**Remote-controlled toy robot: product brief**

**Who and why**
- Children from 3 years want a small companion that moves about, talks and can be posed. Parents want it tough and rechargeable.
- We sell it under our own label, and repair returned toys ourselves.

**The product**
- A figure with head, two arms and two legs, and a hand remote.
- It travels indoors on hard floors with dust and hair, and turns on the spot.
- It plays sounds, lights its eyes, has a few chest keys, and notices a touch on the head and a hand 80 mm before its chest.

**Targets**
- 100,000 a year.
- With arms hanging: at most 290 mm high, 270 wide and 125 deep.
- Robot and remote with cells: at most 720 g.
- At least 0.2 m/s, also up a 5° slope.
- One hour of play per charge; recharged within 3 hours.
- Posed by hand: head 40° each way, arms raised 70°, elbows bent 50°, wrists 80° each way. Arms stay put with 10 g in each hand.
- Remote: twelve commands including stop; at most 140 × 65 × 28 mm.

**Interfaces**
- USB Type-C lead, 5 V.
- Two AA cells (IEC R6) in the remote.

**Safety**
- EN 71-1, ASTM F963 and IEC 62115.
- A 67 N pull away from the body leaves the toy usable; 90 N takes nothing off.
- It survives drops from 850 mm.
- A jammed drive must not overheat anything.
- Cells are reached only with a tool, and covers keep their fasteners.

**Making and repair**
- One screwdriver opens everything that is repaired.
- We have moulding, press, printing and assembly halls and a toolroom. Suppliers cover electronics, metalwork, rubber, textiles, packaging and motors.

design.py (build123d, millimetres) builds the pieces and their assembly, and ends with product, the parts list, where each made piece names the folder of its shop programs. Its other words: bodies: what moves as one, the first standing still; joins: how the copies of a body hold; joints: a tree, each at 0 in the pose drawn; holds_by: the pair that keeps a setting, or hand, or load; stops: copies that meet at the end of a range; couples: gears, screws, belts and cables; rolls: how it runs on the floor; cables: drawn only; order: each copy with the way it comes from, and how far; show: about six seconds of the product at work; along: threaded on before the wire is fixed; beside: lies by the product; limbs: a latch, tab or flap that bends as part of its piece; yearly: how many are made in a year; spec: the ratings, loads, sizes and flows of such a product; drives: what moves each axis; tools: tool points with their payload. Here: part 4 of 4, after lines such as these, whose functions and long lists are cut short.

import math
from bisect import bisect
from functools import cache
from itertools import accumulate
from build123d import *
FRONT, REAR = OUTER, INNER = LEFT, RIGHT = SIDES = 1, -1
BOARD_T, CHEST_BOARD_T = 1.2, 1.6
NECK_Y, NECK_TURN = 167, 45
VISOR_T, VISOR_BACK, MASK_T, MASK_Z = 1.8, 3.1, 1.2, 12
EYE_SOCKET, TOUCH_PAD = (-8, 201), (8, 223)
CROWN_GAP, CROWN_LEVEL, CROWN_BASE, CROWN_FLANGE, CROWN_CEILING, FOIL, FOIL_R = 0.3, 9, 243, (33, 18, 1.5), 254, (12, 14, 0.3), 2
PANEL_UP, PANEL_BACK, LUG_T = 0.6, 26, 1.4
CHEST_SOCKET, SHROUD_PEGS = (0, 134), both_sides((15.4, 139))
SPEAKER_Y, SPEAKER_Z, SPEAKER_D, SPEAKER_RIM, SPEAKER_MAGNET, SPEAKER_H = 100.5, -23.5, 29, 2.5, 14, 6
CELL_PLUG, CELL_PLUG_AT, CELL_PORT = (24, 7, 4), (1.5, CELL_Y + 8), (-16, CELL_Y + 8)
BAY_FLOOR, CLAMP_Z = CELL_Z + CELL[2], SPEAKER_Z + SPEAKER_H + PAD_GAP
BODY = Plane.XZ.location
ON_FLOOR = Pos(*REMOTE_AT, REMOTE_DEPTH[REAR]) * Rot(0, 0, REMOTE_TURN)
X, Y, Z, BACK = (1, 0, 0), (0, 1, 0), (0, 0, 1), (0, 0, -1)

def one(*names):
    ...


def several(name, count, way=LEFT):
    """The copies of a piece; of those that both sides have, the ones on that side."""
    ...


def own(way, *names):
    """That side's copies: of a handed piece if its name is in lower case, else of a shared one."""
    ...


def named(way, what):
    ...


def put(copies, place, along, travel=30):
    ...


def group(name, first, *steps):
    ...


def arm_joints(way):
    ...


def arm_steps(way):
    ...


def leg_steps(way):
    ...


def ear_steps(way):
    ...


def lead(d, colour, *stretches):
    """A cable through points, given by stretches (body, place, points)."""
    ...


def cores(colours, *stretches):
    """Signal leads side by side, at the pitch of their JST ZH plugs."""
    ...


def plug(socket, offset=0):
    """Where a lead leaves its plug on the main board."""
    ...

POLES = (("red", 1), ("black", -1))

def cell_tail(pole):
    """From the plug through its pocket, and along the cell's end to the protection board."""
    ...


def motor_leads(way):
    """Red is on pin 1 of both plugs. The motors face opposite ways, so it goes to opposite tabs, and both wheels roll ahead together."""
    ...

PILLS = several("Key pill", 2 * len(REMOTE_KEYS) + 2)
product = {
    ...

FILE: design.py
    # Rail VBAT: lithium cell, 3.7 V, through a 3 A plug and a 2 A resettable fuse; charged from the USB socket (5 V, each CC pin tied to ground through 5.1 kohm) at 0.3 A by an MCP73831; the controller then locks the motors out.
    # Rail VCC: VBAT through the power switch, which cuts the drives; 0.55 A in play, 0.8 A at rated load, 2.3 A with both motors stalled. The remote's stop key shuts both bridges.
    # Motors: a DRV8837 each, 1.8 A, two 26 AWG leads through each hip. Each has a resettable fuse that holds 0.35 A and trips by 0.75 A; a stalled motor draws 0.9 A through it.
    # Speaker: PAM8302, two leads; sounds are stored in a 1 Mbit memory. There are no brakes or encoders.
    # Keys and gesture sensors: chest board, six leads to the ATtiny1616. Eyes and touch foil: eye board, three-core lead through the neck.
    # Remote: two AA cells, 3 V, 60 mA pulses, on contacts soldered to its board; each key's carbon pill bridges two gilt pads; the 38 kHz receiver on the main board sees through the white shell.
    # The two controllers are bought programmed, the robot's with starts ramped over 0.5 s; their programs are not part of this design
    "cables": [
        *motor_leads(LEFT), *motor_leads(RIGHT),
        *(lead(1.2, colour, ("torso", BODY, [*plug("cell", -1.25 * pole), (-14 - pole, 112, -9), (-12 - pole, 88, -5), *(
            (x, CELL_PORT[1] + 0.8 * pole, BAY_FLOOR + z) for x, z in ((CELL_PORT[0] + 0.5, 10), (CELL_PORT[0] + 0.5, 4.5), (CELL_PORT[0] + 3, 2.3), (CELL_PLUG_AT[0] - CELL_PLUG[0] / 2, 2.3)))]))
          for colour, pole in POLES),
        *(lead(1.2, colour, ("torso", BODY, cell_tail(pole))) for colour, pole in POLES),
        *(lead(0.9, colour, ("torso", BODY, [*plug("speaker", -pole), (9 - 2 * pole, 116, -13), (-3 * pole, 112, -15), (-3 * pole, SPEAKER_Y + SPEAKER_D / 2 - 3.5, SPEAKER_Z + SPEAKER_RIM + 0.9)]))
          for colour, pole in POLES),
        # The chest lead hangs in a loop, so that it is plugged in with the front shell lying beside the rear one
        *cores(["red", "black"] + ["grey"] * 4,
               ("torso", [*plug("chest"), (7, 143, -6), (7, 126, 4), (3, 96, 5), (2, 86, 12), (1, 96, 19), (0, 118, 11), (0, 129, 10), (*CHEST_SOCKET, PANEL_BACK - 10), (*CHEST_SOCKET, PANEL_BACK - CHEST_BOARD_T - 0.3)])),
        *cores(["blue", "black", "yellow"], ("torso", [*plug("head"), (-8, 140, -10), (-2, 141, -1), (0, NECK_Y - 15, 0), (0, NECK_Y - 6, 0)]),
               ("head", [(0, NECK_Y + 8, 0), (-2, 187, -7), (-7, 198, -7), (*EYE_SOCKET, MASK_Z - 9), (*EYE_SOCKET, MASK_Z - 0.3)])),
        lead(0.8, "yellow", ("head", BODY, [(*TOUCH_PAD, MASK_Z - 0.2), (*TOUCH_PAD, MASK_Z - 4), (5, 232, 2), (0, CROWN_BASE, 0), (0, CROWN_CEILING - FOIL[2], 0)])),
    ],
    "order": [
        *(step for way in SIDES for step in (*leg_steps(way), *arm_steps(way), ear_steps(way))),
        group("eyes", one("Eye mask"), put(one("Diffuser"), BODY, BACK), put(one("Eye board"), BODY, BACK), put(several("Eye board screw", 2), BODY, BACK)),
        group("crown", one("Crown pad"), put(one("Touch foil"), BODY, (0, -1, 0))),
        group("head", one("Head front"), put(one("Visor"), BODY, BACK, 45), put(["@eyes"], BODY, BACK, 45),
              put(["@crown"], BODY, BACK), put(["@left ear", "@right ear"], BODY, BACK), put(one("Head rear"), BODY, BACK, 45), put(several("Head screw", 4), BODY, BACK, 60),
              put(one("Neck ring"), BODY, (0, -1, 0), 10)),
        group("panel", one("Chest panel"), put(several("Sensor window", 4), BODY, BACK), put(one("Chest keys"), BODY, BACK), put(one("Sensor shroud"), BODY, BACK)),
        group("chest", one("Torso front"), put(one("Belly plate"), BODY, Z), put(several("Belly screw", 2), BODY, BACK, 40), put(["@panel"], BODY, BACK, 50),
              put(one("Chest board"), BODY, BACK, 40), put(several("Chest screw", 2), BODY, BACK, 40)),
        group("controller", one("Main board"), put(one("Power switch", "Switch knob"), BODY, BACK), put(one("Charging socket"), BODY, BACK)),
        group("clamp", one("Speaker clamp"), put(one("Speaker pad"), BODY, BACK, 10)),
        *(group(named(way, "contact"), own(way, "Battery contact"), put(own(way, "Battery spring"), ON_FLOOR, (way, 0, 0), 10)) for way in SIDES),
        group("keypad", one("Remote keypad"), put(PILLS, ON_FLOOR, BACK, 5)),
        group("lid", one("Cell cover"), put(one("Cell pad"), BODY, Z, 10)),
        group("remote circuit", one("Remote board"), put(one("Infrared LED"), ON_FLOOR, BACK, 10)),
        group("remote", one("Remote bottom"), put(several("Plus contact", 2), ON_FLOOR, Z), put(["@left contact", "@right contact"], ON_FLOOR, Z),
              put(["@remote circuit"], ON_FLOOR, Z), put(["@keypad"], ON_FLOOR, Z),
              put(one("Remote panel"), ON_FLOOR, Z), put(one("Stop key"), ON_FLOOR, Z), put(one("Remote top"), ON_FLOOR, Z), put(several("Remote screw", 4), ON_FLOOR, BACK),
              put(several("AA cell", 2), ON_FLOOR, BACK), put(one("Remote door"), ON_FLOOR, BACK), put(several("Remote door screw", 2), ON_FLOOR, BACK)),
        {"put": one("Torso rear")},
        put(one("Speaker"), BODY, Z, 50), put(["@clamp"], BODY, Z, 50), put(several("Speaker screw", 2), BODY, Z, 50),
        put(["@controller"], BODY, Z, 60), put(several("Main board screw", 2), BODY, Z, 60),
        put(["@left leg", "@right leg"], BODY, Z, 80), put(several("Hip screw", 2), BODY, Z), put(["@left arm", "@right arm"], BODY, Z, 100), put(["@head"], BODY, Z, 60),
        put(["@chest"], BODY, Z, 70), put(several("Torso screw", 6), BODY, BACK, 70),
        put(one("Cell plug"), BODY, BACK), put(one("Lithium cell"), BODY, BACK), put(["@lid"], BODY, BACK), put(several("Cell cover screw", 2), BODY, BACK),
        put(["@remote"], ON_FLOOR, Z),
    ],
    # The wheels are driven; head and arms are moved by hand
    "show": [
        {"light": True, "seconds": 0.4},
        {"move": {"roll": 160, "neck": 35, "left shoulder swing": 60, "right shoulder swing": -40}, "seconds": 1.4},
        {"move": {"neck": -35, "left shoulder swing": 105, "right shoulder swing": 97, "left elbow": -30, "right elbow": -22, "left wrist": 80, "right wrist": -80}, "seconds": 1.3},
        {"move": {"roll": 60, "neck": 0, "left shoulder swing": 21, "right shoulder swing": 13, "left shoulder lift": 70, "right shoulder lift": 68, "left elbow": 20, "right elbow": 29,
                  "left wrist": -60, "right wrist": 60}, "seconds": 1.5},
        {"move": {"roll": 0, **{joint["name"]: 0 for way in SIDES for joint in arm_joints(way)}}, "seconds": 1.4},
    ],
    "spec": {"grams": 640, "volts": 3.7, "run_hours": 1},
}
